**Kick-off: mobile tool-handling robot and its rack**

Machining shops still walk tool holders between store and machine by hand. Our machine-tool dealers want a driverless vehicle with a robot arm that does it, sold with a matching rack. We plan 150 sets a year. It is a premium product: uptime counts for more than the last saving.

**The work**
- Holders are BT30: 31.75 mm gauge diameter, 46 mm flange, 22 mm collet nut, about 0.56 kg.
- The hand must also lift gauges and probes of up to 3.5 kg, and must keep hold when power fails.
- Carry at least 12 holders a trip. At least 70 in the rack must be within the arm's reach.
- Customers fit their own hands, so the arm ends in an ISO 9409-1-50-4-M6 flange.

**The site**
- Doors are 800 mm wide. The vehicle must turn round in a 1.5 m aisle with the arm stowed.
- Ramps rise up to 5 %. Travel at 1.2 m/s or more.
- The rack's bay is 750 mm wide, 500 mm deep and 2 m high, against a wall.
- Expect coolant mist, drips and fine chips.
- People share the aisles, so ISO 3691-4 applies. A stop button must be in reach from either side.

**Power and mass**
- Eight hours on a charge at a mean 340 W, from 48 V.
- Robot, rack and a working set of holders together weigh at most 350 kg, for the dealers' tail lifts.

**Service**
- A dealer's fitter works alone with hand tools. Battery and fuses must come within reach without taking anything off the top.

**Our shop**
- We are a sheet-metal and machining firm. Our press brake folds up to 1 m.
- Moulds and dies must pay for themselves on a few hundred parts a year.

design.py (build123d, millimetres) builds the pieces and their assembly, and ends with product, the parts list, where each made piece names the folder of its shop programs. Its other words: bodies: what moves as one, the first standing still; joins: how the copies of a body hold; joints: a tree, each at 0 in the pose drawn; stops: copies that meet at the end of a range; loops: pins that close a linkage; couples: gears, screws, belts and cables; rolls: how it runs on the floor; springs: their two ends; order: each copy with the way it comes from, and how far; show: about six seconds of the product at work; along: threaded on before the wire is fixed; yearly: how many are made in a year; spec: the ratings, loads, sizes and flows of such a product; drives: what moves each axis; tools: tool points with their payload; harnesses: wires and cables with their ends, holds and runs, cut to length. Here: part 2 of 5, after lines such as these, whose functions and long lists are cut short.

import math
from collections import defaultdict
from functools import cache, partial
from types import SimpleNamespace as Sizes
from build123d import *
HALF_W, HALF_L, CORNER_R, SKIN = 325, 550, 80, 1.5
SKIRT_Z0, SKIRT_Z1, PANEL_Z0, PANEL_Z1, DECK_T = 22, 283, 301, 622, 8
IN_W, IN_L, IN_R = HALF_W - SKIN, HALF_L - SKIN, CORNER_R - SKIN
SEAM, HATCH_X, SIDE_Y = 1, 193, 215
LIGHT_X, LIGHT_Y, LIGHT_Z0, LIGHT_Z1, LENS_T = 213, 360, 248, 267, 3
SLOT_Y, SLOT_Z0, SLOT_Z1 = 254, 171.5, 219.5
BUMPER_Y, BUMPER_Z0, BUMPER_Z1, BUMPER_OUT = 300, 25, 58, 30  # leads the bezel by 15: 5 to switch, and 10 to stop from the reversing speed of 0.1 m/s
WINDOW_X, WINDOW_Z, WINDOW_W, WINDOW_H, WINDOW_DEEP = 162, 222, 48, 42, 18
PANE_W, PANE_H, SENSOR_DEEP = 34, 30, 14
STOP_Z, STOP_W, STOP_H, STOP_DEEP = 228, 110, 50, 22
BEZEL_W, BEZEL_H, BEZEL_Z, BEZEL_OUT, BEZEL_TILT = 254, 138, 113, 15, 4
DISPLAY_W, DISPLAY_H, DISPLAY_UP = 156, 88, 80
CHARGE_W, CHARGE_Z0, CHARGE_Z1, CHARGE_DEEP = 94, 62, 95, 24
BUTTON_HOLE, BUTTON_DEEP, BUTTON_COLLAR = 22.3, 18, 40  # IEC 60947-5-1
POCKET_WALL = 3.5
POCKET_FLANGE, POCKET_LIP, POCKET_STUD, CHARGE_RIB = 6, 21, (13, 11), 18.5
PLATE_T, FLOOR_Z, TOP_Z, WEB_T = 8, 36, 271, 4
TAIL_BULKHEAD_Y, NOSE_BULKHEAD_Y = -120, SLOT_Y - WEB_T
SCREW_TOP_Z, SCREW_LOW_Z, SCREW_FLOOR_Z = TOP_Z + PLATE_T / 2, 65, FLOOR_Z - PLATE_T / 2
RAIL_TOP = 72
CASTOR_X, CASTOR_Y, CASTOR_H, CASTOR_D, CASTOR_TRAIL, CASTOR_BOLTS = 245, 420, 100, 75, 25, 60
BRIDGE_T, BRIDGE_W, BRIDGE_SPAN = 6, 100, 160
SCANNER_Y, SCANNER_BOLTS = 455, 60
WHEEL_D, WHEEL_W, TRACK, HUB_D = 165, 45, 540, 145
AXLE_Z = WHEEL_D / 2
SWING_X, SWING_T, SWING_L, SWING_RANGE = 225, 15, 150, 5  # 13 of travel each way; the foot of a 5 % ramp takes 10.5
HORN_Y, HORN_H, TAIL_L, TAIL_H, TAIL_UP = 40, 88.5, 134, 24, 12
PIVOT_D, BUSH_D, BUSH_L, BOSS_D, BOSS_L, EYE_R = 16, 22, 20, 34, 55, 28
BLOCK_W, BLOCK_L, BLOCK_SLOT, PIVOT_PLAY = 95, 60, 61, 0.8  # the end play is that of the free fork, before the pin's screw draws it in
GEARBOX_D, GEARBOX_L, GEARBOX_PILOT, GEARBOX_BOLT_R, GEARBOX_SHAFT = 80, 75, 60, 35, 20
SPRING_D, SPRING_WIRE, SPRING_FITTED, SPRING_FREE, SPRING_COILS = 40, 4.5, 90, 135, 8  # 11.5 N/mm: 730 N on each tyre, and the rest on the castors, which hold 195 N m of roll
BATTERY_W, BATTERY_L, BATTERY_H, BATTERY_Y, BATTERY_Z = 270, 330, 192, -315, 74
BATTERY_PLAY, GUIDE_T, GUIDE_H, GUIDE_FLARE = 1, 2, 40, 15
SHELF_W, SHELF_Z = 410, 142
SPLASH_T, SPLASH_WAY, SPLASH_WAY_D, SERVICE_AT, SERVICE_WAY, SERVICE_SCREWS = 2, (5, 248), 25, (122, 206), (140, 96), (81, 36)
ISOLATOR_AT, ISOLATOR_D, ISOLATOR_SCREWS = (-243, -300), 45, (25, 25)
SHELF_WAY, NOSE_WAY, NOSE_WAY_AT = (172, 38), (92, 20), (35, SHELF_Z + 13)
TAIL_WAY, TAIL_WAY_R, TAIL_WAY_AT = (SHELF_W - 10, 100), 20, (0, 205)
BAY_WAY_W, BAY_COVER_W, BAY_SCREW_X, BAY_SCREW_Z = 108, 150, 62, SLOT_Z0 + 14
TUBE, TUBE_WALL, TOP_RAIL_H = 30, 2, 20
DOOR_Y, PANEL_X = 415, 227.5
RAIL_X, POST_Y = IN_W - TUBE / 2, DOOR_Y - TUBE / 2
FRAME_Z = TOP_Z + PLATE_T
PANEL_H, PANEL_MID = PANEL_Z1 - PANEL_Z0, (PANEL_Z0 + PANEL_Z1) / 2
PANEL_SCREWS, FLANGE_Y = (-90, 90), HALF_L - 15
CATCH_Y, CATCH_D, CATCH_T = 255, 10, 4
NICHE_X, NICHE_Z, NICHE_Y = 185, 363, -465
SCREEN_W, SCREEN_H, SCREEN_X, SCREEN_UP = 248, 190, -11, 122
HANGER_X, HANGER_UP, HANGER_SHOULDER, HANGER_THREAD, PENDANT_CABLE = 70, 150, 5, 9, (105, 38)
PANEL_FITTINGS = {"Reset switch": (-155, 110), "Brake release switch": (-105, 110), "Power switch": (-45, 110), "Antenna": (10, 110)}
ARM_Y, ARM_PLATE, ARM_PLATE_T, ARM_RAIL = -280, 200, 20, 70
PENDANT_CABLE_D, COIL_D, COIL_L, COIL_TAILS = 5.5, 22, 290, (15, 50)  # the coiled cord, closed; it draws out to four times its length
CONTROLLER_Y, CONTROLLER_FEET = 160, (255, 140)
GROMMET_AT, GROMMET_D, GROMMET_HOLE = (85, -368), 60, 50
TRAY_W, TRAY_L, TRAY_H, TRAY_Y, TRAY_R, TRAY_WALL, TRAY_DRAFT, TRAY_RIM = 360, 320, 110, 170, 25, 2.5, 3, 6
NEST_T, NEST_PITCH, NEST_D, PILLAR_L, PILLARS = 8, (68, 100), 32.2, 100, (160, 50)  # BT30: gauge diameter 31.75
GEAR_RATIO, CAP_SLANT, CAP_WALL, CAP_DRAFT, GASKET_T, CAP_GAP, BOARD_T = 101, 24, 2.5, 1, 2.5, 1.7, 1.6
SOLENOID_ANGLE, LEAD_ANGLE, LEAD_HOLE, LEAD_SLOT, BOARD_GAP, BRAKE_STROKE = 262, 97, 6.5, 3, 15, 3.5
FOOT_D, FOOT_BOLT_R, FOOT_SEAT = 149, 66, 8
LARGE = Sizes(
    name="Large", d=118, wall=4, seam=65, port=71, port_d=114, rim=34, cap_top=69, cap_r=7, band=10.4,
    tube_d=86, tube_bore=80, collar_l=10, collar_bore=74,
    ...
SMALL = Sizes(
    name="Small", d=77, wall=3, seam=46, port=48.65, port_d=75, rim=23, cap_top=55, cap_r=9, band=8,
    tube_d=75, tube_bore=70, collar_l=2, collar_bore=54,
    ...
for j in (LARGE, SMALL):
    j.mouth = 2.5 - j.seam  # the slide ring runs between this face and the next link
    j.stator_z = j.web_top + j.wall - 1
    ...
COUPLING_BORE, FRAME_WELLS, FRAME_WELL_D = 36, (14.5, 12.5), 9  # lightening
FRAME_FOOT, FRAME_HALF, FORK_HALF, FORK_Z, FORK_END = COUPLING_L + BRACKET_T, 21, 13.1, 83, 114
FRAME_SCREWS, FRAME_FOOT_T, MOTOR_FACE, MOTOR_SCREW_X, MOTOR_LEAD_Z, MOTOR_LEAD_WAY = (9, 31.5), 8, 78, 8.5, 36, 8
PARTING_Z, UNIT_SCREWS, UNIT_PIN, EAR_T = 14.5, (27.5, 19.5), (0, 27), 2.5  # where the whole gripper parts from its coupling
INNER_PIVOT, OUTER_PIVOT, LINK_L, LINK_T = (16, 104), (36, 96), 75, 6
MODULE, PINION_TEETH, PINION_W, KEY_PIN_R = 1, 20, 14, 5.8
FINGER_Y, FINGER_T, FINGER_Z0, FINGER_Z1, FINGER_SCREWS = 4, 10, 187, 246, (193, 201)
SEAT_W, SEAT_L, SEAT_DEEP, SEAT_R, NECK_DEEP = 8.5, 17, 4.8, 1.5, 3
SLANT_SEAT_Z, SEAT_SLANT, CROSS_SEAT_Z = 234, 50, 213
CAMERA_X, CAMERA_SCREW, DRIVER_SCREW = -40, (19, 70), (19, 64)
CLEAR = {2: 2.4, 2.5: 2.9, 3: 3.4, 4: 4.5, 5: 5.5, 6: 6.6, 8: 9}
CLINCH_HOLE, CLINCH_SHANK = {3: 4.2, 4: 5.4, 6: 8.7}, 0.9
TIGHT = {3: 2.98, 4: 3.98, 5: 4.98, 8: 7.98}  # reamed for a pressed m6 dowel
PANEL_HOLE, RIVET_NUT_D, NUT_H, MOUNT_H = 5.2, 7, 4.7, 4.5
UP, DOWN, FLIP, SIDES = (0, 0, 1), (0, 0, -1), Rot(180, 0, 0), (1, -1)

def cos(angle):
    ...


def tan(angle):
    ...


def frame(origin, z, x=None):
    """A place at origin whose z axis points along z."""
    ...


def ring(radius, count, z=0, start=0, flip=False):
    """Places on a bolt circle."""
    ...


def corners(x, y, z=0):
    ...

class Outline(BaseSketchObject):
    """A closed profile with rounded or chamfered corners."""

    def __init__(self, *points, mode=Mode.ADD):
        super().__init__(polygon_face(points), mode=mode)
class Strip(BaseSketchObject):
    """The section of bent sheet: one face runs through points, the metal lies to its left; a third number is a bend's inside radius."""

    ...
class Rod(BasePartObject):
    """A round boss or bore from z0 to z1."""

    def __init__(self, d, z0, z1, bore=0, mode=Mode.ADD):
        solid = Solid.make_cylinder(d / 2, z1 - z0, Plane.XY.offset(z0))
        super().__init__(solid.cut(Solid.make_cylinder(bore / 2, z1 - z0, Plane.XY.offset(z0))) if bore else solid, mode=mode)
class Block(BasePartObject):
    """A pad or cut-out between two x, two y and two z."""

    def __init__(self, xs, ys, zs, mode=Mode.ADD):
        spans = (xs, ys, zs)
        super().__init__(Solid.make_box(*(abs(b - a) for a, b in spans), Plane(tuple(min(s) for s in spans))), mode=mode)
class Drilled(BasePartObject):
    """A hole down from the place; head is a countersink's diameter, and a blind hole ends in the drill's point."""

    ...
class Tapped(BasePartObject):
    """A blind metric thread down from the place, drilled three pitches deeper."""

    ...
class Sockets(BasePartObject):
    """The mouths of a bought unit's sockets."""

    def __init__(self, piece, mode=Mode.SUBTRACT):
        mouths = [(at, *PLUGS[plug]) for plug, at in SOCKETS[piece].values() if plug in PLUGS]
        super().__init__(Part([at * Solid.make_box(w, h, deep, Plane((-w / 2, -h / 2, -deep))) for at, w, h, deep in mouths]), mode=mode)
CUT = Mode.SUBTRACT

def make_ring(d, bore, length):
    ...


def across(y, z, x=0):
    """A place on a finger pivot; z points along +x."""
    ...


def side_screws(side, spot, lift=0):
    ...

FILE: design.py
def make_gripper_frame():
    instep = FRAME_FOOT + FRAME_FOOT_T
    half = [(35, FRAME_FOOT), (35, instep), (19, instep, 6.5), (19, 45, 10), (24, 54, 10), (24, FORK_Z + 1, 6.5), (41, FORK_Z + 1, 3), (41, 102, 5), (24, FORK_END, 6)]
    with BuildPart() as body:
        with BuildSketch(Plane.YZ):
            Outline(*half, *[(-y, *rest) for y, *rest in half[::-1]])
        extrude(amount=FRAME_HALF, both=True)
        Block((-FORK_HALF, FORK_HALF), (-50, 50), (FORK_Z, FORK_END), mode=CUT)
        with Locations(*[across(side * y, z, FRAME_HALF) for side in SIDES for y, z in (INNER_PIVOT, OUTER_PIVOT)]):
            Drilled(TIGHT[5], 2 * FRAME_HALF)
        # Motor well, its pilot and screws, the slot that its leads slide up, and the screws of foot, camera and driver
        Rod(25, FRAME_FOOT, MOTOR_FACE, mode=CUT)
        Rod(10, MOTOR_FACE, FORK_Z, mode=CUT)
        with Locations(*ring(MOTOR_SCREW_X, 2, FORK_Z)):
            Drilled(CLEAR[3], FORK_Z - MOTOR_FACE)
        with Locations(*[at * FLIP for at in corners(*FRAME_WELLS, FRAME_FOOT)]):
            Drilled(FRAME_WELL_D, 34, blind=True)
        with BuildSketch(Plane(across(0, FRAME_FOOT, FRAME_HALF))):
            SlotCenterToCenter(2 * (MOTOR_LEAD_Z - FRAME_FOOT), MOTOR_LEAD_WAY, rotation=90)
        extrude(amount=-FRAME_HALF / 2, mode=CUT)
        with Locations(*corners(*FRAME_SCREWS, instep)):
            Drilled(CLEAR[4], FRAME_FOOT_T)
        with Locations(*side_screws(-1, CAMERA_SCREW), *side_screws(1, DRIVER_SCREW)):
            Tapped(3, 7.5)
    return body.part


def make_finger_pinion():
    pitch = MODULE * PINION_TEETH / 2
    base, root, tip = pitch * cos(20), pitch - 1.25 * MODULE, pitch + MODULE

    def flank(radius, side):
        roll = math.acos(base / max(radius, base))
        angle = (math.pi * MODULE / 4 - 0.03) / pitch + tan(20) - math.radians(20) - math.tan(roll) + roll
        return radius * math.cos(angle), side * radius * math.sin(angle)

    with BuildPart() as pinion:
        with BuildSketch(mode=Mode.PRIVATE) as tooth:
            with BuildLine():
                for side in SIDES:
                    Line(flank(root - 0.3, side), flank(base, side))
                    Spline(*[flank(base + (tip - base) * k / 5, side) for k in range(6)])
                Line(flank(root - 0.3, 1), flank(root - 0.3, -1))
                ThreePointArc(flank(tip, 1), (tip, 0), flank(tip, -1))
            make_face()
        with BuildSketch():
            Circle(root)
            with PolarLocations(0, PINION_TEETH):
                add(tooth.sketch)
            Circle(5.03 / 2, mode=CUT)
            with PolarLocations(KEY_PIN_R, 2, 90):
                Circle(TIGHT[3] / 2, mode=CUT)
        extrude(amount=PINION_W / 2, both=True)
    return pinion.part


RACK_HALF = INNER_PIVOT[0] - MODULE * PINION_TEETH / 2
RACK_ENDS = (-3.5 * math.pi * MODULE, 2.5 * math.pi * MODULE)


def make_double_rack():
    """The lead screw's nut, with a rack on each side, from hard-drawn CuSn8 bar."""
    gap = math.pi * MODULE / 4 + 0.03
    with BuildPart() as rack:
        Block((0.2 - PINION_W / 2, PINION_W / 2 - 0.2), (-RACK_HALF - MODULE, RACK_HALF + MODULE), RACK_ENDS)
        with BuildSketch(Plane.YZ):
            for side in SIDES:
                with Locations(*[(side * RACK_HALF, k * math.pi * MODULE) for k in range(-3, 3)]):
                    Outline(*[(side * h * MODULE, way * (gap + h * MODULE * tan(20))) for h, way in ((-1.25, -1), (1.1, -1), (1.1, 1), (-1.25, 1))])
        extrude(amount=PINION_W, both=True, mode=CUT)
        Rod(6, *RACK_ENDS, mode=CUT)
    return rack.part


def make_drive_link():
    with BuildPart() as link:
        with BuildSketch():
            Outline((-10.5, -10.5, 10), (10.5, -10.5, 10), (10.5, 6, 10), (5.5, 20, 20), (5.5, LINK_L + 5.5, 5), (-5.5, LINK_L + 5.5, 5), (-5.5, 20, 20), (-10.5, 6, 10))
            Circle(5.03 / 2, mode=CUT)
            with PolarLocations(KEY_PIN_R, 2, 90):
                Circle(TIGHT[3] / 2, mode=CUT)
            with Locations((0, LINK_L)):
                Circle(4.03 / 2, mode=CUT)
        extrude(amount=LINK_T)
    return link.part


def make_guide_link():
    half = FORK_HALF - 0.1
    with BuildPart() as link:
        with BuildSketch():
            with Locations((0, LINK_L / 2)):
                SlotCenterToCenter(LINK_L, 10, rotation=90)
            Circle(5.03 / 2, mode=CUT)
            with Locations((0, LINK_L)):
                Circle(4.03 / 2, mode=CUT)
        extrude(amount=half, both=True)
        Block((-6, 6), (LINK_L - 12, LINK_L + 6), (-PINION_W / 2, PINION_W / 2), mode=CUT)
        with BuildSketch(Plane.YZ.offset(-5)):  # lightened from the side that faces the drive links
            with Locations((LINK_L / 2 - 4, 0)):
                RectangleRounded(LINK_L - 25, 2 * half - 6, 5.5)
        extrude(amount=7, mode=CUT)
    return link.part


def make_knuckle():
    (y0, z0), (y1, z1) = [(y, z + LINK_L) for y, z in (INNER_PIVOT, OUTER_PIVOT)]
    seat, end = FINGER_Y + FINGER_T, FINGER_SCREWS[1] + 6
    with BuildPart() as knuckle:
        with BuildSketch():
            Outline((y0 - 5.5, z0 - 4, 4), (y1 + 5, z1 - 7.5, 5), (y1 + 5, z1 + 4, 5), (seat + 7, z0 + 7, 4), (seat + 7, end, 2), (seat, end),
                    (seat, z0 + 6, 4), (y0 - 5.5, z0 + 3, 3))
            with Locations((y0, z0), (y1, z1)):
                Circle(TIGHT[4] / 2, mode=CUT)
        extrude(amount=PINION_W / 2 - 0.1, both=True)
        with Locations(*[frame((seat + 7, z, 0), (1, 0, 0)) for z in FINGER_SCREWS]):
            Drilled(CLEAR[4], 7)
    return knuckle.part


def finger_seats(side):
    """Floors (place, length, depth): a slanted seat and one across the finger, each with a shallower way out for the holder's neck."""
    slant, cross = Pos(0, SLANT_SEAT_Z - FINGER_Z0) * Rot(0, 0, -side * SEAT_SLANT), Pos(0, CROSS_SEAT_Z - FINGER_Z0) * Rot(0, 0, 90)
    return [(slant, SEAT_L, SEAT_DEEP), (slant * Pos(0, SEAT_L / 2 + 2), SEAT_L, NECK_DEEP), (cross, SEAT_L, SEAT_DEEP), (cross, 2 * SEAT_L + 4, NECK_DEEP)]


def make_finger(side):
    """The flanks of a seat centre the nut from nearly 5 mm aside, and its ends lock under the nut's shoulder; the lead screw keeps them shut.

    With the slanted seat the gripper reaches over a full front row and under the next carrier; the cross seat takes a holder from the side, at a machine."""
    length = FINGER_Z1 - FINGER_Z0
    with BuildPart() as finger:
        with BuildSketch():
            Outline((-13, 0, 2), (13, 0, 2), (13, 38, 10), (10.5, length, 2), (-10.5, length, 2), (-13, 38, 10))
        extrude(amount=-FINGER_T)
        for at, span, depth in finger_seats(side):
            with BuildSketch(Plane(at * FLIP)):
                RectangleRounded(SEAT_W + 2 * depth, span + 2 * depth, SEAT_R + depth)
            extrude(amount=depth, taper=45, mode=CUT)
        with Locations(*[(0, z - FINGER_Z0, 0) for z in FINGER_SCREWS]):
            Drilled(4, FINGER_T)
    return finger.part


def make_gripper_motor():
    with BuildPart() as motor:
        Rod(24, -48, 0)
        Rod(9.97, 0, 3)
        Rod(6.06, -12, 3, mode=CUT)
        with Locations(*ring(MOTOR_SCREW_X, 2)):
            Drilled(3, 6.5)
    return motor.part


def make_gripper_screw():
    with BuildPart() as spindle:
        Rod(6, -11.9, 34)
    return spindle.part


def make_camera():
    with BuildPart() as camera:
        Block((CAMERA_X - 14.5, -FRAME_HALF), (-14.5, 14.5), (56, 98))
        Block((-FRAME_HALF - EAR_T, -FRAME_HALF), (-24, 24), (62, 78))
        with Locations(*side_screws(-1, CAMERA_SCREW, EAR_T)):
            Drilled(CLEAR[3], EAR_T, head=2.24 * 3)
        with Locations((CAMERA_X, 0, 0)):
            Rod(26, 98, 146)
            Rod(28, 146, 172)
            Rod(23, 169, 172, mode=CUT)
        Sockets("Camera")
    return camera.part


def make_gripper_driver():
    with BuildPart() as driver:
        Block((FRAME_HALF, FRAME_HALF + 9), (-15, 15), (48, 80))
        Block((FRAME_HALF, FRAME_HALF + EAR_T), (-24, 24), (58, 70))
        with Locations(*side_screws(1, DRIVER_SCREW, EAR_T)):
            Drilled(CLEAR[3], EAR_T, head=2.24 * 3)
        Sockets("Gripper driver")
    return driver.part


# ======================================================================== Chassis
def side_spot(side, y, z, x=HALF_W):
    return frame((side * x, y, z), (side, 0, 0), (0, side, 0))


def end_spot(end, x, z, y=HALF_L):
    return frame((x, end * y, z), (0, end, 0), (-end, 0, 0))


# Skirt screws, on the outside of the skin
HATCH_SCREWS = [end_spot(-1, s * x, z) for s in SIDES for x, z in ((30, SCREW_TOP_Z), (90, SCREW_TOP_Z), (150, SCREW_TOP_Z), (102, SCREW_LOW_Z), (153, SCREW_LOW_Z))]
CORNER_SCREWS = {s: [spot for z in (SCREW_TOP_Z, SCREW_LOW_Z) for spot in (end_spot(-1, s * 204, z), side_spot(s, -235, z), side_spot(s, -340, z))] for s in SIDES}
SIDE_SCREWS = {s: [side_spot(s, y, z) for y in (-195, 195) for z in (SCREW_TOP_Z, SCREW_FLOOR_Z)] for s in SIDES}
NOSE_SCREWS = [spot for s in SIDES for z in (SCREW_TOP_Z, SCREW_LOW_Z) for spot in (end_spot(1, s * 153, z), side_spot(s, 235, z), side_spot(s, 340, z))]
SKIRT_SCREWS = HATCH_SCREWS + NOSE_SCREWS + [spot for s in SIDES for spot in CORNER_SCREWS[s] + SIDE_SCREWS[s]]
CASTORS = corners(CASTOR_X, CASTOR_Y)
FRAME_BOLTS, BUMPER_LEAD = (-300, 300), end_spot(-1, 155, 48, IN_L)
SPRING_X = SWING_X + SWING_T / 2
BLOCK_BOLTS = (39, 20)
BUFFER_GAP = TAIL_H / 2 + (SWING_L - TAIL_BULKHEAD_Y + 6) * tan(SWING_RANGE)


def screws_at(z):
    return [spot for spot in SKIRT_SCREWS if abs(spot.position.Z - z) < 0.01]


def isolator_screws(z):
    return [Pos(ISOLATOR_AT) * at for at in corners(*ISOLATOR_SCREWS, z)]


def make_floor_plate():
    with BuildPart() as plate:
        with BuildSketch():
            RectangleRounded(2 * IN_W, 2 * IN_L, IN_R)
            with Locations(*CASTORS):
                Circle(68, mode=CUT)
            for side in SIDES:
                Outline(*[(side * x, y, r) for x, y, r in ((330, -85, 0), (218, -85, 8), (218, -45, 8), (140, -45, 8), (140, 45, 8), (218, 45, 8), (218, 85, 8), (330, 85, 0))], mode=CUT)
        extrude(amount=-PLATE_T)
        with Locations(*[(s * SPRING_X, SWING_L, 0) for s in SIDES]), Locations(*corners(*BLOCK_BOLTS)):
            Drilled(CLEAR[8], PLATE_T)
        with Locations((0, 0, -FLOOR_Z)), Locations(*screws_at(SCREW_FLOOR_Z)):
            Tapped(4, 9.5)
    return plate.part


def make_top_plate():
    with BuildPart() as plate:
        with BuildSketch():
            RectangleRounded(2 * IN_W, 2 * IN_L, IN_R)
            for y, width, length in ((67, 386, 354), (-325, 380, 350), (400, 520, 250)):
                with Locations((0, y)):
                    RectangleRounded(width, length, 20, mode=CUT)
            with Locations(*[(s * SPRING_X, -HORN_Y) for s in SIDES]):
                Circle(22.3, mode=CUT)
            with Locations(ISOLATOR_AT):
                Circle(ISOLATOR_D / 2 + 0.5, mode=CUT)
        extrude(amount=PLATE_T)
        with Locations(*[(s * SPRING_X, -HORN_Y, PLATE_T) for s in SIDES]), Locations(*ring(30, 2, 0, 90)):
            Drilled(6, PLATE_T)
        with Locations(*isolator_screws(PLATE_T), *quiver_screws(PLATE_T)):
            Drilled(5, PLATE_T)
        with Locations(*[(s * RAIL_X, y, PLATE_T) for s in SIDES for y in FRAME_BOLTS]):
            Drilled(8, PLATE_T)
        with Locations((0, 0, -TOP_Z)), Locations(*screws_at(SCREW_TOP_Z)):
            Tapped(4, 9.5)
    return plate.part


def make_tail_bulkhead():
    with BuildPart() as web:
        with BuildSketch():
            Outline((4 - IN_W, FLOOR_Z), (IN_W - 4, FLOOR_Z), (IN_W - 4, TOP_Z), (4 - IN_W, TOP_Z))
            with Locations(TAIL_WAY_AT):
                RectangleRounded(*TAIL_WAY, TAIL_WAY_R, mode=CUT)
            with Locations(*[(s * 270, TOP_Z) for s in SIDES]):  # ways for the lights' leads
                RectangleRounded(30, 36, 8, mode=CUT)
            with Locations(*[(s * (SWING_X + 45), AXLE_Z + TAIL_UP) for s in SIDES]):  # the swing arms' tails lie in these notches
                RectangleRounded(110, 2 * (BUFFER_GAP + 6), 2, mode=CUT)
        extrude(amount=WEB_T)
    return web.part


def make_nose_bulkhead():
    with BuildPart() as web:
        with BuildSketch():
            Outline((6 - IN_W, FLOOR_Z), (IN_W - 6, FLOOR_Z), (IN_W - 6, RAIL_TOP + 4), (IN_W - 1, RAIL_TOP + 9), (IN_W - 1, TOP_Z),
                    (1 - IN_W, TOP_Z), (1 - IN_W, RAIL_TOP + 9), (6 - IN_W, RAIL_TOP + 4))
            with Locations(NOSE_WAY_AT):  # ways for cables
                SlotOverall(*NOSE_WAY, mode=CUT)
            with Locations(*[(x, TOP_Z) for x in (-270, -110, 0, 130, 270)]):
                RectangleRounded(50, 50, 8, mode=CUT)
            with Locations(*[(s * BAY_SCREW_X, BAY_SCREW_Z) for s in SIDES]):
                Circle(2, mode=CUT)
        extrude(amount=WEB_T)
    return web.part


def end_band(y):
    """The line of the plates' edge round the tail, from y on one side to y on the other."""
    return (-IN_W, -y), (-IN_W, -IN_L, IN_R - WEB_T), (IN_W, -IN_L, IN_R - WEB_T), (IN_W, -y)


def make_bumper_rail():
    with BuildPart() as rail:
        with BuildSketch(Plane.XY.offset(FLOOR_Z)):
            Strip(WEB_T, *end_band(SIDE_Y + 5))
        extrude(amount=RAIL_TOP - FLOOR_Z)
        Block((-CHARGE_W / 2 - POCKET_LIP - 4, CHARGE_W / 2 + POCKET_LIP + 4), (-HALF_L, 0), (BUMPER_Z1 - 2, RAIL_TOP), mode=CUT)
        with Locations(*screws_at(SCREW_LOW_Z)):
            Drilled(4, 8)
        with Locations(BUMPER_LEAD):
            Drilled(12, WEB_T)
    return rail.part


def make_plinth_band():
    with BuildPart() as band:
        with BuildSketch():
            Strip(WEB_T, *end_band(DOOR_Y + 1))
        extrude(amount=PANEL_Z0 - FRAME_Z - 0.5)
    return band.part


def make_castor_bridge():
    top, half = CASTOR_H + BRIDGE_T, BRIDGE_SPAN / 2 + BRIDGE_T
    with BuildPart() as bridge:
        with BuildSketch(Plane.YZ):
            Strip(BRIDGE_T, (half, FLOOR_Z), (half, top), (-half, top), (-half, FLOOR_Z))
        extrude(amount=BRIDGE_W / 2, both=True)
        with Locations(*corners(CASTOR_BOLTS / 2, CASTOR_BOLTS / 2, top), *ring(SCANNER_BOLTS, 2, top, 90)):
            Drilled(6, BRIDGE_T)
    return bridge.part


def make_box_tube(length, height=TUBE, bolted=(), nuts=()):
    """Box tube along x. bolted: (x, hole in the lower wall, way for the screw's head in the upper); nuts: x of rivet nuts in the upper wall."""
    with BuildPart() as tube:
        with BuildSketch(Plane.YZ):
            RectangleRounded(TUBE, height, 3)
            RectangleRounded(TUBE - 2 * TUBE_WALL, height - 2 * TUBE_WALL, 1, mode=CUT)
        extrude(amount=length / 2, both=True)
        for x, d, access in bolted:
            with Locations((x, 0, height / 2)):
                Drilled(d, height)
                Drilled(access, TUBE_WALL)
        for x in nuts:
            with Locations((x, 0, height / 2)):
                Drilled(RIVET_NUT_D, TUBE_WALL, head=RIVET_NUT_D + 2)
    return tube.part


def make_chassis_post():
    return make_box_tube(TOP_Z - CASTOR_H - BRIDGE_T)


BATTERY_BOLTS = (100, BATTERY_L / 2 + 11)


def battery_screws(z):
    return corners(*BATTERY_BOLTS, z)[1::2]


def make_battery_tray():
    half, top = BATTERY_W / 2 + BATTERY_PLAY, BATTERY_Z - FLOOR_Z
    with BuildPart() as tray:
        with BuildSketch(Plane.XZ):
            Strip(3, (half, 0), (half, top), (-half, top), (-half, 0))
        extrude(amount=BATTERY_L / 2 + 22, both=True)
        with Locations(*battery_screws(top)):
            Drilled(CLINCH_HOLE[6], 3)
    return tray.part


def make_battery_guide():
    """Welded on the tray's side; its flared end leads the pack in."""
    half, end = BATTERY_W / 2 + BATTERY_PLAY + GUIDE_T, BATTERY_L / 2
    with BuildPart() as guide:
        with BuildSketch():
            Strip(GUIDE_T, (half + GUIDE_FLARE, -end - 25), (half, 15 - end), (half, end))
        extrude(amount=GUIDE_H / 2, both=True)
    return guide.part


def make_battery_keeper():
    """The pack's front flange slides under it, so that two screws behind the tail hatch free the pack."""
    with BuildPart() as keeper:
        with BuildSketch():
            Outline((-100, 0), (-100, -26, 5), (100, -26, 5), (100, 0))
        extrude(amount=PLATE_T)
    return keeper.part


def make_battery():
    with BuildPart() as pack:
        with BuildSketch():
            RectangleRounded(BATTERY_W, BATTERY_L, 6)
        extrude(amount=BATTERY_H)
        Block((-115, 115), (-BATTERY_L / 2 - 20, BATTERY_L / 2 + 20), (0, 3))
        with Locations(*corners(*BATTERY_BOLTS, 3)):
            Drilled(7.5, 3)
        with BuildSketch(Plane.XY.offset(150)):  # pull handle
            Strip(8, (-65, -BATTERY_L / 2), (-65, -BATTERY_L / 2 - 36, 6), (65, -BATTERY_L / 2 - 36, 6), (65, -BATTERY_L / 2))
        extrude(amount=16)
        with Locations(SOCKETS["Battery"]["main"][1]):
            Block((-21, 21), (-11, 11), (-35, 0))
        Sockets("Battery")
    return pack.part


def make_isolator_body():
    with BuildPart() as body:
        with BuildSketch():
            RectangleRounded(64, 64, 6)
            with Locations(*corners(*ISOLATOR_SCREWS)):
                Circle(CLEAR[5] / 2, mode=CUT)
        extrude(amount=5)
        Rod(ISOLATOR_D, -45, 12)
        Rod(12.1, 4, 12, mode=CUT)
        Rod(20.1, -2, 4, mode=CUT)
    return body.part


def make_isolator_knob():
    with BuildPart() as knob:
        Rod(20, -1.95, 3.95)
        Rod(12, 3.95, 12.1)
        Rod(40, 12.1, 18)
        with BuildSketch(Plane.XY.offset(18)):
            SlotOverall(40, 12)
        extrude(amount=18)
        with Locations(frame((10, 6, 28), (0, 1, 0))):  # for a padlock
            Drilled(7, 12)
    return knob.part


def make_splash_wall():
    """Shuts a wheel's bay off from the shelf; x runs along the vehicle, y up."""
    with BuildPart() as wall:
        with BuildSketch():
            Outline((SHELF_Y0, SHELF_Z), (SHELF_Y1, SHELF_Z), (SHELF_Y1, TOP_Z), (SHELF_Y0, TOP_Z))
            with Locations(SPLASH_WAY):
                Circle(SPLASH_WAY_D / 2, mode=CUT)
            with Locations(SERVICE_AT):
                RectangleRounded(*SERVICE_WAY, 8, mode=CUT)
                with Locations(*corners(*SERVICE_SCREWS)):
                    Circle(CLINCH_HOLE[4] / 2, mode=CUT)
        extrude(amount=SPLASH_T / 2, both=True)
    return wall.part


def make_service_cover():
    """Behind it, with the side skirt off, a hand reaches the fuses and the plugs on the shelf."""
    with BuildPart() as cover:
        with BuildSketch():
            RectangleRounded(SERVICE_WAY[0] + 40, SERVICE_WAY[1] + 20, 5)
            with Locations(*corners(*SERVICE_SCREWS)):
                Circle(PANEL_HOLE / 2, mode=CUT)
        extrude(amount=SKIN)
    return cover.part


def make_bay_liner(floor):
    """Floor or ceiling of the scanner's slot. The floor is open to the rear, so that the nose skirt slides on and off past the plugged scanner."""
    length = IN_L - SLOT_Y
    with BuildPart() as liner:
        with BuildSketch():
            Outline((-IN_W, 0.5), (IN_W, 0.5), (IN_W, length, IN_R), (-IN_W, length, IN_R))
            if floor:
                RectangleRounded(BAY_WAY_W, 2 * (SCANNER_Y - SLOT_Y + 55), 16, mode=CUT)
        extrude(amount=-SKIN)
    return liner.part


BAY_SCREWS = [end_spot(1, s * BAY_SCREW_X, BAY_SCREW_Z, SLOT_Y + SKIN) for s in SIDES]


def make_bay_cover():
    """Closes the liner behind the scanner, over its plugs."""
    under = SLOT_Z0 + 0.5
    with BuildPart() as cover:
        with BuildSketch(Plane.YZ):
            Strip(SKIN, (SLOT_Y, BAY_SCREW_Z + 9), (SLOT_Y, under), (SCANNER_Y - 54, under))
        extrude(amount=BAY_COVER_W / 2, both=True)
        with Locations(*BAY_SCREWS):
            Drilled(PANEL_HOLE, SKIN)
    return cover.part


def make_scanner():
    with BuildPart() as scanner:
        Block((-30, 30), (-SCANNER_BOLTS - 8, SCANNER_BOLTS + 8), (0, 6))
        with BuildSketch(Plane.XY.offset(6)):
            RectangleRounded(102, 104, 14)
        extrude(amount=64)
        with Locations(*ring(SCANNER_BOLTS, 2, 6, 90)):
            Drilled(CLEAR[6], 6)
        with BuildSketch(Plane.XZ):
            Outline((0, 70), (36, 70), (46, 104), (46, 111, 3), (0, 111))
        revolve(axis=Axis.Z)
        Sockets("Laser scanner")
    return scanner.part


# ======================================================================== Running gear
def make_swing_arm():
    """Origin on the axle, x toward the pivot, y up."""
    over, under = TAIL_UP + TAIL_H / 2, TAIL_UP - TAIL_H / 2
    with BuildPart() as arm:
        with BuildSketch():
            Outline((SWING_L + EYE_R, -EYE_R, EYE_R - 1), (SWING_L + EYE_R, EYE_R, EYE_R - 1), (30, 47, 30), (20 - HORN_Y, 47, 8), (20 - HORN_Y, HORN_H, 2), (-20 - HORN_Y, HORN_H, 2),
                    (-20 - HORN_Y, over, 15), (-TAIL_L, over, 2), (-TAIL_L, under, 2), (-68, under, 15), (-30, -44, 20), (30, -44, 30), (70, -EYE_R, 30))
            Circle(GEARBOX_PILOT / 2, mode=CUT)
            with Locations((SWING_L, 0)):
                Circle(BOSS_D / 2 + 0.1, mode=CUT)
            with PolarLocations(GEARBOX_BOLT_R, 4, 45):
                Circle(CLEAR[6] / 2, mode=CUT)
        extrude(amount=SWING_T / 2, both=True)
        with Locations(frame((-HORN_Y, HORN_H, 0), (0, 1, 0))):
            Tapped(6, 11)
    return arm.part


def make_pivot_boss(bore=BUSH_D):
    half, shank = BOSS_L / 2, BOSS_D / 2
    with BuildPart() as boss:
        with BuildSketch(Plane.XZ):
            Outline((bore / 2, -half), (shank + 2, -half, -0.5), (shank + 2, -SWING_T / 2), (shank, -SWING_T / 2), (shank, half, -1), (bore / 2, half))
        revolve(axis=Axis.Z)
    return boss.part


def make_pivot_block():
    height = AXLE_Z - FLOOR_Z
    with BuildPart() as block:
        with BuildSketch():
            RectangleRounded(BLOCK_W, BLOCK_L, 3)
        extrude(amount=height + 20)
        Block((-BLOCK_SLOT / 2, BLOCK_SLOT / 2), (-BLOCK_L, BLOCK_L), (height - EYE_R - 4, height + 20), mode=CUT)
        with Locations(frame((BLOCK_W / 2, 0, height), (1, 0, 0))):
            Drilled(PIVOT_D, BLOCK_W)
        with Locations(FLIP), Locations(*corners(*BLOCK_BOLTS)):
            Tapped(8, 15)
    return block.part


def make_pivot_pin(tapped=True):
    """A little shorter than the block, so that its end screw draws the head tight."""
    end = 0.3 - BLOCK_W
    with BuildPart() as pin:
        with BuildSketch(Plane.XZ):
            Outline((0, end), (PIVOT_D / 2 - 0.02, end, -1), (PIVOT_D / 2 - 0.02, 0), (10.5, 0), (10.5, 4, -0.5), (0, 4))
        revolve(axis=Axis.Z)
        if tapped:
            with Locations(Pos(0, 0, end) * FLIP):
                Tapped(6, 15)
    return pin.part


def make_pivot_bush():
    bore, seat, collar = PIVOT_D / 2 + 0.03, BUSH_D / 2 + 0.03, (BLOCK_SLOT - BOSS_L - PIVOT_PLAY) / 2  # pressing closes the bore by 0.05
    with BuildPart() as bush:
        with BuildSketch(Plane.XZ):
            Outline((bore, -BUSH_L), (seat, -BUSH_L, -0.5), (seat, 0), (14.5, 0), (14.5, collar), (bore, collar, -0.5))
        revolve(axis=Axis.Z)
    return bush.part


def make_spring_seat():
    guide = SPRING_D / 2 - SPRING_WIRE - 0.5
    with BuildPart() as seat:
        with BuildSketch(Plane.XZ):
            Outline((CLEAR[6] / 2, 0), (21, 0, -0.5), (21, 4), (guide, 4), (guide, 12, -1.5), (CLEAR[6] / 2, 12))
        revolve(axis=Axis.Z)
    return seat.part


def make_spring_cap():
    guide, face = SPRING_D / 2 - SPRING_WIRE - 0.5, AXLE_Z + HORN_H + 4 + SPRING_FITTED - FRAME_Z
    with BuildPart() as cap:
        with BuildSketch(Plane.XZ):
            Outline((0, face - 8), (guide, face - 8, -1.5), (guide, face), (22, face, -0.6), (22, 0), (37, 0), (37, 7, -0.5), (0, 7))
        revolve(axis=Axis.Z)
        with Locations(*ring(30, 2, 7, 90)):
            Drilled(CLEAR[6], 7)
    return cap.part


def make_suspension_spring():
    return make_ring(SPRING_D, SPRING_D - 2 * SPRING_WIRE, SPRING_FITTED)


def make_travel_buffer():
    """A length of rubber channel over the edge of the bulkhead's notch."""
    with BuildPart() as buffer:
        with BuildSketch(Plane.YZ):
            Outline((-8, 0), (8, 0), (8, 14), (WEB_T / 2, 14), (WEB_T / 2, 6), (-WEB_T / 2, 6), (-WEB_T / 2, 14), (-8, 14))
        extrude(amount=10, both=True)
    return buffer.part


HUB_NOSE, HUB_FLOOR, KEY_W, KEYWAY_TOP = SWING_X + 7 - TRACK / 2, -1, 6, 12.8  # DIN 6885 key 6 x 6

def make_wheel_hub():
    half = WHEEL_W / 2
    with BuildPart() as hub:
        with BuildSketch(Plane.XZ):
            Outline((GEARBOX_SHAFT / 2, HUB_NOSE, -0.6), (20, HUB_NOSE, -1), (20, -half, 3), (HUB_D / 2, -half, -0.5), (HUB_D / 2, half, -0.5),
                    (HUB_D / 2 - 8, half, -1), (HUB_D / 2 - 10, HUB_FLOOR, 4), (GEARBOX_SHAFT / 2, HUB_FLOOR))
        revolve(axis=Axis.Z)
        Block((0, KEYWAY_TOP), (-KEY_W / 2, KEY_W / 2), (HUB_NOSE, half), mode=CUT)
    return hub.part


def make_tyre():
    half = WHEEL_W / 2
    with BuildPart() as tyre:
        with BuildSketch(Plane.XZ):
            Outline((HUB_D / 2 + 0.03, -half), (WHEEL_D / 2, -half, 4), (WHEEL_D / 2, half, 4), (HUB_D / 2 + 0.03, half))
        revolve(axis=Axis.Z)
    return tyre.part


def make_wheel_gearbox():
    with BuildPart() as case:
        Rod(GEARBOX_D, -GEARBOX_L, 0)
        Rod(GEARBOX_PILOT - 0.02, 0, 3)
        Rod(25.06, -GEARBOX_L, 3, mode=CUT)
        with Locations(*ring(GEARBOX_BOLT_R, 4, 0, 45)):
            Drilled(6, 12)
    return case.part


def make_gearbox_shaft():
    with BuildPart() as shaft:
        Rod(25, -29.9, 7)
        Rod(GEARBOX_SHAFT - 0.01, 7, 43)
        Block((0, KEYWAY_TOP - 0.3), (0.01 - KEY_W / 2, KEY_W / 2 - 0.01), (11, 39))
        Rod(6, 27, 43, mode=CUT)
    return shaft.part


def make_wheel_motor():
    with BuildPart() as motor:
        with BuildSketch():
            RectangleRounded(60, 60, 8)
        extrude(amount=-135)
        Rod(30.06, -100, 0, mode=CUT)
        Sockets("Wheel motor")
    return motor.part


def make_wheel_rotor():
    with BuildPart() as rotor:
        Rod(30, -99.9, -0.1)
        Rod(25, -0.1, GEARBOX_L - 30.4)
    return rotor.part


def make_castor_plate():
    with BuildPart() as plate:
        with BuildSketch():
            RectangleRounded(CASTOR_BOLTS + 18, CASTOR_BOLTS + 18, 8)
        extrude(amount=-5)
        Rod(50, -12, -5, bore=30.06)
        with Locations(*corners(CASTOR_BOLTS / 2, CASTOR_BOLTS / 2)):
            Drilled(7, 5)
    return plate.part


def make_castor_fork():
    axle = CASTOR_D / 2 - CASTOR_H
    with BuildPart() as fork:
        with BuildSketch(Plane.YZ):
            Outline((24, -12.1), (-28, -12.1), (-CASTOR_TRAIL - 12, axle - 10, 8), (-CASTOR_TRAIL + 8, axle - 10, 8), (24, -22))
        extrude(amount=20, both=True)
        Block((-16, 16), (-60, 60), (-90, -18), mode=CUT)
        Rod(30, -13, -5.1)
        with Locations(across(-CASTOR_TRAIL, axle)):
            Rod(10, -22, 22)
    return fork.part


def make_castor_wheel():
    with BuildPart() as wheel:
        with BuildSketch(Plane.XZ):
            Outline((5.03, -15.8), (CASTOR_D / 2, -15.8, 5), (CASTOR_D / 2, 15.8, 5), (5.03, 15.8))
        revolve(axis=Axis.Z)
    return wheel.part


# ======================================================================== Skirts and their fittings
def pocket_studs(width, z=0):
    """Flush clinch studs beside an opening in the skin, which hold the pocket behind it."""
    return corners(width / 2 + POCKET_STUD[0], POCKET_STUD[1], z)


def make_side_skirt():
    with BuildPart() as skirt:
        with BuildSketch():
            Outline((SEAM - SIDE_Y, SKIRT_Z0, 1), (SIDE_Y - SEAM, SKIRT_Z0, 1), (SIDE_Y - SEAM, SKIRT_Z1, 1), (SEAM - SIDE_Y, SKIRT_Z1, 1))
            with Locations((0, STOP_Z)):
                RectangleRounded(STOP_W, STOP_H, 5, mode=CUT)
                with Locations(*pocket_studs(STOP_W)):
                    Circle(2.5, mode=CUT)
            with Locations(*[(spot.position.Y, spot.position.Z) for spot in SIDE_SCREWS[1]]):
                Circle(PANEL_HOLE / 2, mode=CUT)
        extrude(amount=-SKIN)
    return skirt.part


def make_corner_skirt(side):
    with BuildPart() as skirt:
        with BuildSketch(Plane.XY.offset(SKIRT_Z0)):
            Strip(SKIN, (HATCH_X, -HALF_L), (HALF_W, -HALF_L, IN_R), (HALF_W, -SIDE_Y))
        extrude(amount=SKIRT_Z1 - SKIRT_Z0)
        Block((0, HALF_W), (-HALF_L, 1 - BUMPER_Y), (0, BUMPER_Z1 + 0.5), mode=CUT)
        Block((LIGHT_X, HALF_W), (-HALF_L, -LIGHT_Y), (LIGHT_Z0, LIGHT_Z1), mode=CUT)
        with Locations(*CORNER_SCREWS[1]):
            Drilled(PANEL_HOLE, SKIN)
        if side < 0:
            mirror(about=Plane.YZ, mode=Mode.REPLACE)
    return skirt.part


def make_nose_skirt(upper):
    """Under the scanner's slot, or the band over it; the two are welded together beside the slot."""
    with BuildPart() as skirt:
        with BuildSketch(Plane.XY.offset(SKIRT_Z0)):
            Strip(SKIN, (HALF_W, SIDE_Y), (HALF_W, HALF_L, IN_R), (-HALF_W, HALF_L, IN_R), (-HALF_W, SIDE_Y))
        extrude(amount=SKIRT_Z1 - SKIRT_Z0)
        Block((-HALF_W, HALF_W), (BUMPER_Y - 1, HALF_L), (0, BUMPER_Z1 + 0.5), mode=CUT)
        Block((-HALF_W, HALF_W), (SLOT_Y, HALF_L), (SLOT_Z0, SLOT_Z1), mode=CUT)
        for side in SIDES:
            Block((side * LIGHT_X, side * HALF_W), (LIGHT_Y, HALF_L), (LIGHT_Z0, LIGHT_Z1), mode=CUT)
        with Locations(*NOSE_SCREWS):
            Drilled(PANEL_HOLE, SKIN)
        split(bisect_by=Plane.XY.offset(SLOT_Z1), keep=Keep.TOP if upper else Keep.BOTTOM)
    return skirt.part


BEZEL_SCREWS = [(s * (BEZEL_W / 2 - 12), z) for s in SIDES for z in (BEZEL_Z + 14, BEZEL_Z + 100)]
BEZEL_FACE = Pos(0, BEZEL_Z, BEZEL_OUT) * Rot(-BEZEL_TILT, 0, 0)


def make_tail_hatch():
    with BuildPart() as hatch:
        with BuildSketch():
            Outline((SEAM - HATCH_X, BUMPER_Z1 + 0.5, 1), (HATCH_X - SEAM, BUMPER_Z1 + 0.5, 1), (HATCH_X - SEAM, SKIRT_Z1, 1), (SEAM - HATCH_X, SKIRT_Z1, 1))
            with Locations((WINDOW_X, WINDOW_Z), (-WINDOW_X, WINDOW_Z)):
                RectangleRounded(WINDOW_W, WINDOW_H, 3, mode=CUT)
            with Locations((0, (CHARGE_Z0 + CHARGE_Z1) / 2)):
                RectangleRounded(CHARGE_W, CHARGE_Z1 - CHARGE_Z0, 3, mode=CUT)
                with Locations(*pocket_studs(CHARGE_W)):
                    Circle(2.5, mode=CUT)
            with Locations((0, BEZEL_Z + DISPLAY_UP - 2)):
                RectangleRounded(DISPLAY_W + 20, DISPLAY_H + 18, 3, mode=CUT)
            with Locations(*[(spot.position.X, spot.position.Z) for spot in HATCH_SCREWS]):
                Circle(PANEL_HOLE / 2, mode=CUT)
            with Locations(*BEZEL_SCREWS):
                Circle(1.9, mode=CUT)
        extrude(amount=-SKIN)
    return hatch.part


def make_display_bezel():
    """Its face is z = 0; the back is cut on the slant of the hatch."""
    hatch = BEZEL_FACE.inverse()
    with BuildPart() as bezel:
        with BuildSketch():
            with Locations((0, BEZEL_H / 2)):
                RectangleRounded(BEZEL_W, BEZEL_H, 5)
        extrude(amount=-BEZEL_OUT - 5)
        chamfer(bezel.edges().group_by(Axis.Z)[-1], 1.5)
        Block((-BEZEL_W / 2 + 20, BEZEL_W / 2 - 20), (4, BEZEL_H - 4), (-50, -3), mode=CUT)
        Block((-DISPLAY_W / 2, DISPLAY_W / 2), (DISPLAY_UP - DISPLAY_H / 2, DISPLAY_UP + DISPLAY_H / 2), (-3, 0), mode=CUT)
        split(bisect_by=Plane(hatch), keep=Keep.TOP)
        with Locations(*[hatch * Pos(x, z) * FLIP for x, z in BEZEL_SCREWS]):  # heat-set inserts
            Drilled(4, 6)
    return bezel.part


def make_touch_panel(name, width, height, proud):
    with BuildPart() as panel:
        Block((-width / 2 - 5, width / 2 + 5), (-height / 2 - 5, height / 2 + 5), (-16, 0))
        Block((0.4 - width / 2, width / 2 - 0.4), (0.4 - height / 2, height / 2 - 0.4), (0, proud))
        Sockets(name)
    return panel.part


def make_pocket(width, height, depth, radius, lip, holes=()):
    """A recess behind an opening in the skin, on which its lip lies."""
    with BuildPart() as pocket:
        with BuildSketch():
            RectangleRounded(width + 2 * POCKET_WALL, height + 2 * POCKET_WALL, radius + POCKET_WALL)
        extrude(amount=-depth - POCKET_WALL)
        with BuildSketch():
            RectangleRounded(width + 2 * lip[0], height + 2 * lip[1], radius + POCKET_WALL)
        extrude(amount=-POCKET_WALL)
        with BuildSketch():
            RectangleRounded(width, height, radius)
        extrude(amount=-depth, mode=CUT)
        for x, d in holes:
            with Locations((x, 0, -depth)):
                Drilled(d, POCKET_WALL)
    return pocket.part


def make_window_pocket():
    recess = make_pocket(WINDOW_W, WINDOW_H, WINDOW_DEEP, 3, (5, 10))
    with BuildPart() as pocket:
        add(recess)
        with BuildSketch(Plane.XY.offset(-WINDOW_DEEP)):
            RectangleRounded(PANE_W + 0.6, PANE_H + 0.6, 2.3)
        extrude(amount=-POCKET_WALL, mode=CUT)
    return pocket.part


def make_obstacle_sensor():
    with BuildPart() as sensor:
        with BuildSketch():
            RectangleRounded(PANE_W, PANE_H, 2)
        extrude(amount=POCKET_WALL + 4)
        with BuildSketch():
            RectangleRounded(WINDOW_W, WINDOW_H, 3)
        extrude(amount=-SENSOR_DEEP)
        Sockets("Obstacle sensor")
    return sensor.part


def make_bolted_pocket(width, height, depth, radius, lip, holes):
    """A pocket that is struck from outside: its thick flange is drawn to the skin on four studs."""
    recess = make_pocket(width, height, depth, radius, (POCKET_LIP, lip), holes)
    with BuildPart() as pocket:
        add(recess)
        with BuildSketch():
            RectangleRounded(width + 2 * POCKET_LIP, height + 2 * lip, radius + POCKET_WALL)
            RectangleRounded(width, height, radius, mode=CUT)
        extrude(amount=-POCKET_FLANGE)
        with Locations(*pocket_studs(width)):
            Drilled(CLEAR[5] + 0.3, POCKET_FLANGE)
    return pocket.part


def make_stop_pocket():
    return make_bolted_pocket(STOP_W, STOP_H, STOP_DEEP, 5, 10, [(0, BUTTON_HOLE)])


def make_contact_block():
    """The dock's contacts are the sprung ones. Three ribs part the poles, stand 7 beyond their studs, and meet the battery tray if the vehicle overruns."""
    height, back = CHARGE_Z1 - CHARGE_Z0, -CHARGE_DEEP - POCKET_WALL
    pocket = make_bolted_pocket(CHARGE_W, height, CHARGE_DEEP, 3, POCKET_WALL, [(s * CHARGE_W / 4, CLEAR[5]) for s in SIDES])
    with BuildPart() as block:
        add(pocket)
        with GridLocations(CHARGE_W / 2 - 1, 0, 3, 1):
            Block((-3, 3), (-height / 2, height / 2), (back - CHARGE_RIB, back))
    return block.part


def make_charging_contact():
    with BuildPart() as contact:
        with BuildSketch():
            RectangleRounded(32, CHARGE_Z1 - CHARGE_Z0 - 1, 3)
        extrude(amount=5)
        with Locations((0, 0, 5)):
            Drilled(5, 5)
    return contact.part


def make_light_lens():
    with BuildPart() as lens:
        with BuildSketch():
            Strip(LENS_T, (LIGHT_X + 0.3, IN_L), (IN_W, IN_L, IN_R), (IN_W, LIGHT_Y + 0.3))
        extrude(amount=(LIGHT_Z1 - LIGHT_Z0) / 2 - 0.2, both=True)
    return lens.part


def make_led_strip():
    with BuildPart() as strip:
        with BuildSketch():
            Strip(4, (IN_W, LIGHT_Y - 8), (IN_W, IN_L, IN_R - 4), (LIGHT_X - 8, IN_L))
        extrude(amount=(LIGHT_Z1 - LIGHT_Z0) / 2 + 3, both=True)
    return strip.part


def make_bumper():
    thick = BUMPER_OUT + SKIN
    with BuildPart() as bumper:
        with BuildSketch(Plane.XY.offset(BUMPER_Z0)):
            Strip(thick, (IN_W, -BUMPER_Y), (IN_W, -IN_L, IN_R), (-IN_W, -IN_L, IN_R), (-IN_W, -BUMPER_Y))
        extrude(amount=BUMPER_Z1 - BUMPER_Z0)
        rims = bumper.edges().filter_by(Plane.XY)
        fillet([e for e in rims if all(abs(v.X) > HALF_W or v.Y < -HALF_L for v in e.vertices())], 13)
        Sockets("Bumper")
    return bumper.part


def make_button_body():
    """A 22 mm operator with its contacts in the threaded barrel."""
    with BuildPart() as body:
        Rod(29, 0, 4)
        Rod(BUTTON_COLLAR, 0, 1.5)
        Rod(22, -BUTTON_DEEP, 0)
        Rod(14.1, -2, 4, mode=CUT)
        Rod(18.1, -10, -2, mode=CUT)
        Sockets("Stop button body")
    return body.part


def make_button_head(d, height):
    with BuildPart() as head:
        with BuildSketch(Plane.XZ):
            Outline((0, -6), (9, -6), (9, -2), (7, -2), (7, 8), (d / 2, 8), (d / 2, 8 + height, height / 2), (0, 8 + height))
        revolve(axis=Axis.Z)
    return head.part


def make_panel_switch(d):
    with BuildPart() as switch:
        Rod(d + 3, 0, 2.5)
        Rod(d - 5, 1.7, 2.5, mode=CUT)
        Rod(d, -BUTTON_DEEP, 0)
    return switch.part


# ======================================================================== Electrical units
UNITS = {
    "Wheel drive": Sizes(at=(0, -68), size=(170, 70, 35)),
    "Contactor": Sizes(at=(-150, -60), size=(44, 60, 48)),
    "Safety controller": Sizes(at=(140, 115), size=(66, 190, 35)),
    "Navigation computer": Sizes(at=(-85, 190), size=(150, 80, 40)),
}
POWER_BOARD, POWER_BOARD_AT, POWER_BOARD_HOLES, POWER_BOARD_LIFT = (150, 80), (-100, 85), (69, 34), 15
SHELF_Y0, SHELF_Y1 = TAIL_BULKHEAD_Y + WEB_T, NOSE_BULKHEAD_Y
CONTROLLER = (475, 423, 268)

# A socket's mouth: along its row of pins, across it, and deep
PLUGS = {"Micro-Fit 2": (4.4, 7.4, 6), "Micro-Fit 2x2": (7.4, 7.4, 6), "Micro-Fit 2x3": (10.4, 7.4, 6), "Micro-Fit 2x4": (13.4, 7.4, 6), "Micro-Fit 2x5": (16.4, 7.4, 6),
         "Mini-Fit 2x3": (14.2, 10, 9), "Mini-Fit 2x4": (18.4, 10, 9), "XT60": (16, 8.6, 2.5), "XT90": (21.5, 10.5, 2.5), "SB50": (36, 16.5, 2.5),
         "RJ45": (14, 13.5, 2.5), "SMA": (8.4, 8.4, 4), "pluggable 3.81 2": (8.8, 11.4, 6), "pluggable 3.81 4": (16.4, 11.4, 6), "pluggable 3.81 6": (24, 11.4, 6),
         "JST PH 2": (6.2, 4.9, 4.5), "JST PH 4": (10.2, 4.9, 4.5), "JST PH 8": (18.2, 4.9, 4.5), "JST GH 4": (6.6, 4.6, 3)}
TWO_POLE, FOUR_POLE, SIX_POLE = "pluggable 3.81 2", "pluggable 3.81 4", "pluggable 3.81 6"


def on_face(face, **sockets):
    """Sockets, each given as (plug, x, y) on a face."""
    return {name: (plug, face * Pos(x, y)) for name, (plug, x, y) in sockets.items()}


def on_lid(name, **sockets):
    return on_face(Pos(0, 0, UNITS[name].size[2]), **sockets)


SOCKETS = {
    "Wheel drive": on_lid("Wheel drive", right_power=("Mini-Fit 2x3", 62, 10), right_encoder=("Micro-Fit 2x3", 30, 10), left_power=("Mini-Fit 2x3", -62, 10),
                          left_encoder=("Micro-Fit 2x3", -30, 10), supply=("XT90", -65, -20), bus=("Micro-Fit 2x2", 0, 10), safety=(FOUR_POLE, 70, -20),
                          logic=(TWO_POLE, -20, -20), speed=("Micro-Fit 2x5", 35, -20)),
    "Contactor": on_lid("Contactor", line=("ferrule", 8, 20), load=("ferrule", 8, -20), coil=(TWO_POLE, -12, 0)),
    "Safety controller": on_lid("Safety controller", arm=(SIX_POLE, 18, -80), drive=(FOUR_POLE, -18, -80), right_stop=(FOUR_POLE, 18, -45), left_stop=(FOUR_POLE, -18, -45),
                                tail_bumper=(TWO_POLE, 18, -15), coil=(TWO_POLE, -18, -15), supply=(TWO_POLE, -18, 15), scanner=("Micro-Fit 2x4", -18, 45),
                                panel=(FOUR_POLE, 18, 45), nose_bumper=(TWO_POLE, -18, 80), speed=("Micro-Fit 2x5", 18, 15))
    | on_face(side_spot(-1, 0, 0, UNITS["Safety controller"].size[0] / 2), right_wheel=("Micro-Fit 2x4", 70, 15), left_wheel=("Micro-Fit 2x4", 40, 15)),
    "Navigation computer": on_lid("Navigation computer", supply=("Micro-Fit 2x2", 10, -25), battery=("Micro-Fit 2", 60, 25), drive=("Micro-Fit 2x2", 60, -25),
                                  display=("Micro-Fit 2x3", -60, -25), arm=("RJ45", -25, 0), scanner=("RJ45", 35, 0), antenna=("SMA", 10, 25),
                                  right_sensor=("Micro-Fit 2x2", 35, -28), left_sensor=("Micro-Fit 2x2", -60, 25)),
    "Battery": on_face(end_spot(-1, 0, 0, BATTERY_L / 2), charge=("XT60", 0, 65), control=("Micro-Fit 2x2", 115, 65))  # all three lie behind the tail hatch
    | {"main": ("SB50", frame((-75, -BATTERY_L / 2 - 11, 48), (-1, 0, 0), UP))},
    "Arm controller": on_face(end_spot(-1, 0, 0, CONTROLLER[1] / 2), supply=("XT60", -170, 40), safety=(SIX_POLE, 150, 40), network=("RJ45", -90, 90),
                              arm=("Mini-Fit 2x4", 0, 230), pendant=("Micro-Fit 2x4", 200, 230)),
    "Wheel motor": on_face(frame((0, 30, 0), (0, 1, 0), (1, 0, 0)), power=("Mini-Fit 2x3", 0, 88), monitor=("Micro-Fit 2x4", 0, 105), encoder=("Micro-Fit 2x3", 0, 120)),
    "Laser scanner": on_face(end_spot(-1, 0, 0, 52), safety=("Micro-Fit 2x4", 28, 40), network=("RJ45", 5, 40)),
    "Display": on_face(Pos(0, 0, -16) * FLIP, link=("Micro-Fit 2x2", -55, 0)),
    "Pendant screen": on_face(Pos(0, 0, -16) * FLIP, link=("Micro-Fit 2x4", PENDANT_CABLE[0] - SCREEN_X, SCREEN_UP - PENDANT_CABLE[1]),
                              stop=("JST PH 4", 105, -15), power=("JST PH 2", 105, -70)),
    "Camera": on_face(Pos(CAMERA_X, 0, 56) * FLIP, link=("JST GH 4", 0, 0)),
    "Gripper driver": on_face(across(0, 0, FRAME_HALF + 9), motor=("JST PH 8", 0, 53), tool=("JST PH 4", 0, 70), camera=("JST GH 4", 10, 62)),
    "Bumper": {"lead": ("Micro-Fit 2", BUMPER_LEAD * FLIP)},
    "LED strip": {"lead": ("JST PH 2", frame((IN_W - 4, LIGHT_Y + 2, 0), (-1, 0, 0), UP))},
    "Obstacle sensor": {"lead": ("Micro-Fit 2x2", Pos(0, 0, -SENSOR_DEEP) * FLIP)},
    "Stop button body": {"lead": ("Micro-Fit 2x2", Pos(0, 0, -BUTTON_DEEP) * FLIP)},
    "Coiled cord": {name: ("lead", Pos((COIL_D - PENDANT_CABLE_D) / 2, 0, z) * turn) for name, z, turn in (("pendant", COIL_L + COIL_TAILS[0], Pos()), ("controller", -COIL_TAILS[1], FLIP))},
    "Isolator body": on_face(Pos(0, 0, -45) * FLIP, line=("ferrule", 0, 12), load=("ferrule", 0, -12)),
    "Fan": {"lead": ("lead", frame((0, -60, -12), (0, -1, 0), (1, 0, 0)))},
    "Gripper motor": {"lead": ("lead", across(0, MOTOR_LEAD_Z - MOTOR_FACE, 12))},
    "Brake solenoid": {"lead": ("lead", Pos(10, 0, 8) * Rot(0, 0, 90))},
    "Tool socket": {"lead": ("lead", Pos(0, 0, -7) * FLIP)},
    **{f"{j.name} stator": {"lead": ("lead", ring(j.lead_r, 1, j.stator_l, LEAD_ANGLE)[0])} for j in (LARGE, SMALL)},
    **{name: {"lead": ("lead", Pos(0, 0, -BUTTON_DEEP) * FLIP)} for name in ("Pendant power switch", *PANEL_FITTINGS)},
}


def unit_screws(unit, z=0):
    return [Pos(s * (unit.size[0] / 2 + 7), s * unit.size[1] / 4, z) for s in SIDES]


def make_unit(name):
    """A cased unit on a base plate with two ears."""
    width, length, height = UNITS[name].size
    with BuildPart() as unit:
        with BuildSketch():
            RectangleRounded(width, length, 3)
        extrude(amount=height)
        with BuildSketch():
            RectangleRounded(width + 26, length - 8, 3)
        extrude(amount=2)
        with Locations(*unit_screws(UNITS[name], 2)):
            Drilled(PANEL_HOLE, 2)
        Sockets(name)
    return unit.part


def make_electronics_shelf():
    with BuildPart() as shelf:
        with BuildSketch(Plane.YZ):
            Strip(2, (SHELF_Y1, -24), (SHELF_Y1, 0), (SHELF_Y0, 0), (SHELF_Y0, -24))
        extrude(amount=SHELF_W / 2, both=True)
        with BuildSketch():
            SlotOverall(*SHELF_WAY)
        extrude(amount=-2, mode=CUT)
        for unit in UNITS.values():
            with Locations(unit.at), Locations(*unit_screws(unit)):
                Drilled(CLINCH_HOLE[4], 2)
        with Locations(POWER_BOARD_AT), Locations(*corners(*POWER_BOARD_HOLES)):
            Drilled(CLINCH_HOLE[3], 2)
    return shelf.part


def make_power_board():
    with BuildPart() as board:
        with BuildSketch():
            RectangleRounded(*POWER_BOARD, 3)
            with Locations(*corners(*POWER_BOARD_HOLES)):
                Circle(1.6, mode=CUT)
        extrude(amount=BOARD_T)
    return board.part


def make_arm_controller():
    with BuildPart() as case:
        with BuildSketch():
            RectangleRounded(*CONTROLLER[:2], 8)
        extrude(amount=CONTROLLER[2])
        for side in SIDES:
            y = side * CONTROLLER_FEET[1]
            Block((-CONTROLLER_FEET[0] - 12, CONTROLLER_FEET[0] + 12), (y - 15, y + 15), (0, 3))
        with Locations(*corners(*CONTROLLER_FEET, 3)):
            Drilled(6.6, 3)
        Sockets("Arm controller")
    return case.part


FAN_AT, VENT_AT, FAN_HOLES, FILTER_SEAT = (110, 20), (-110, -60), 52.5, 4


def make_fan():
    with BuildPart() as fan:
        with BuildSketch():
            RectangleRounded(120, 120, 6)
            Circle(57, mode=CUT)
            Circle(22)
            with PolarLocations(38, 7):
                Rectangle(42, 9, rotation=20)
            with Locations(*corners(FAN_HOLES, FAN_HOLES)):
                Circle(2, mode=CUT)
        extrude(amount=-25)
    return fan.part


def make_air_filter():
    """A screwed frame and a grille that snaps off it for a change of the mat."""
    with BuildPart() as guard:
        with BuildSketch():
            RectangleRounded(124, 124, 6)
            with Locations(*corners(FAN_HOLES, FAN_HOLES)):
                Circle(CLEAR[4] / 2, mode=CUT)
        extrude(amount=FILTER_SEAT)
        for half, corner, height, mode in ((62, 28, 10, Mode.ADD), (58, 26, 8.5, CUT)):
            with BuildSketch():
                Outline((half, half, -corner), (-half, half, -corner), (-half, -half, -corner), (half, -half, -corner))
            extrude(amount=height, mode=mode)
        with BuildSketch():
            with GridLocations(46, 10, 2, 9):
                Rectangle(44, 8)
        extrude(amount=10, mode=CUT)
    return guard.part


# ======================================================================== Cabinet
DECK_SCREWS = (-380, -130, 130, 380)
POST_Z0, POST_Z1 = FRAME_Z + TUBE, PANEL_Z1 - TOP_RAIL_H
ARM_BOLT_X = ARM_PLATE / 2 - 15
DOOR_CATCHES = [end_spot(-1, s * CATCH_Y, 0, TUBE / 2) for s in SIDES]  # on a top rail; their magnets keep an unlatched door upright until it is pulled off


def make_bottom_rail():
    return make_box_tube(2 * DOOR_Y, bolted=[(y, CLEAR[8] + 0.5, 15) for y in FRAME_BOLTS])


def make_top_rail():
    tube = make_box_tube(2 * DOOR_Y, TOP_RAIL_H, nuts=DECK_SCREWS)
    with BuildPart() as rail:
        add(tube)
        with Locations(*DOOR_CATCHES):
            Drilled(CATCH_D + 0.1, TUBE_WALL)
    return rail.part


def make_top_cross_rail():
    return make_box_tube(2 * RAIL_X - TUBE, TOP_RAIL_H)


def make_controller_rail():
    return make_box_tube(2 * RAIL_X - TUBE, nuts=[s * CONTROLLER_FEET[0] for s in SIDES])


def make_arm_rail():
    return make_box_tube(2 * IN_W - 8, bolted=[(s * ARM_BOLT_X, CLEAR[8] + 0.5, 15) for s in SIDES])


def make_cabinet_post():
    return make_box_tube(POST_Z1 - POST_Z0, bolted=[(PANEL_MID + z - (POST_Z0 + POST_Z1) / 2, PANEL_HOLE, 9) for z in PANEL_SCREWS])


def make_arm_plate():
    with BuildPart() as plate:
        with BuildSketch():
            RectangleRounded(ARM_PLATE, 2 * ARM_RAIL + TUBE, 8)
            Circle(20, mode=CUT)
            with Locations(*corners(ARM_BOLT_X, ARM_RAIL), *ring(FOOT_BOLT_R, 4, 0, 45)):
                Circle(4, mode=CUT)
            with PolarLocations(FOOT_BOLT_R - 3, 2):
                Circle(TIGHT[8] / 2, mode=CUT)
        extrude(amount=-ARM_PLATE_T)
    return plate.part


def make_deck():
    with BuildPart() as deck:
        with BuildSketch():
            Outline((HALF_W, HALF_L, CORNER_R), (-HALF_W, HALF_L, CORNER_R), (-HALF_W, -HALF_L, CORNER_R), (-NICHE_X, -HALF_L, 3),
                    (-NICHE_X, NICHE_Y, 4), (NICHE_X, NICHE_Y, 4), (NICHE_X, -HALF_L, 3), (HALF_W, -HALF_L, CORNER_R))
            with Locations(GROMMET_AT):
                Circle(GROMMET_HOLE / 2, mode=CUT)
            with Locations((0, ARM_Y)):
                Circle(20, mode=CUT)
                with Locations(*ring(FOOT_BOLT_R, 4, 0, 45), *ring(FOOT_BOLT_R - 3, 2)):
                    Circle(5.5, mode=CUT)
        extrude(amount=-DECK_T)
        with Locations(*[(s * RAIL_X, y, 0) for s in SIDES for y in DECK_SCREWS]):
            Drilled(CLEAR[5], DECK_T, head=11.2)
        with Locations((0, TRAY_Y, 0)), Locations(*corners(*PILLARS)):
            Drilled(6, DECK_T)
    return deck.part
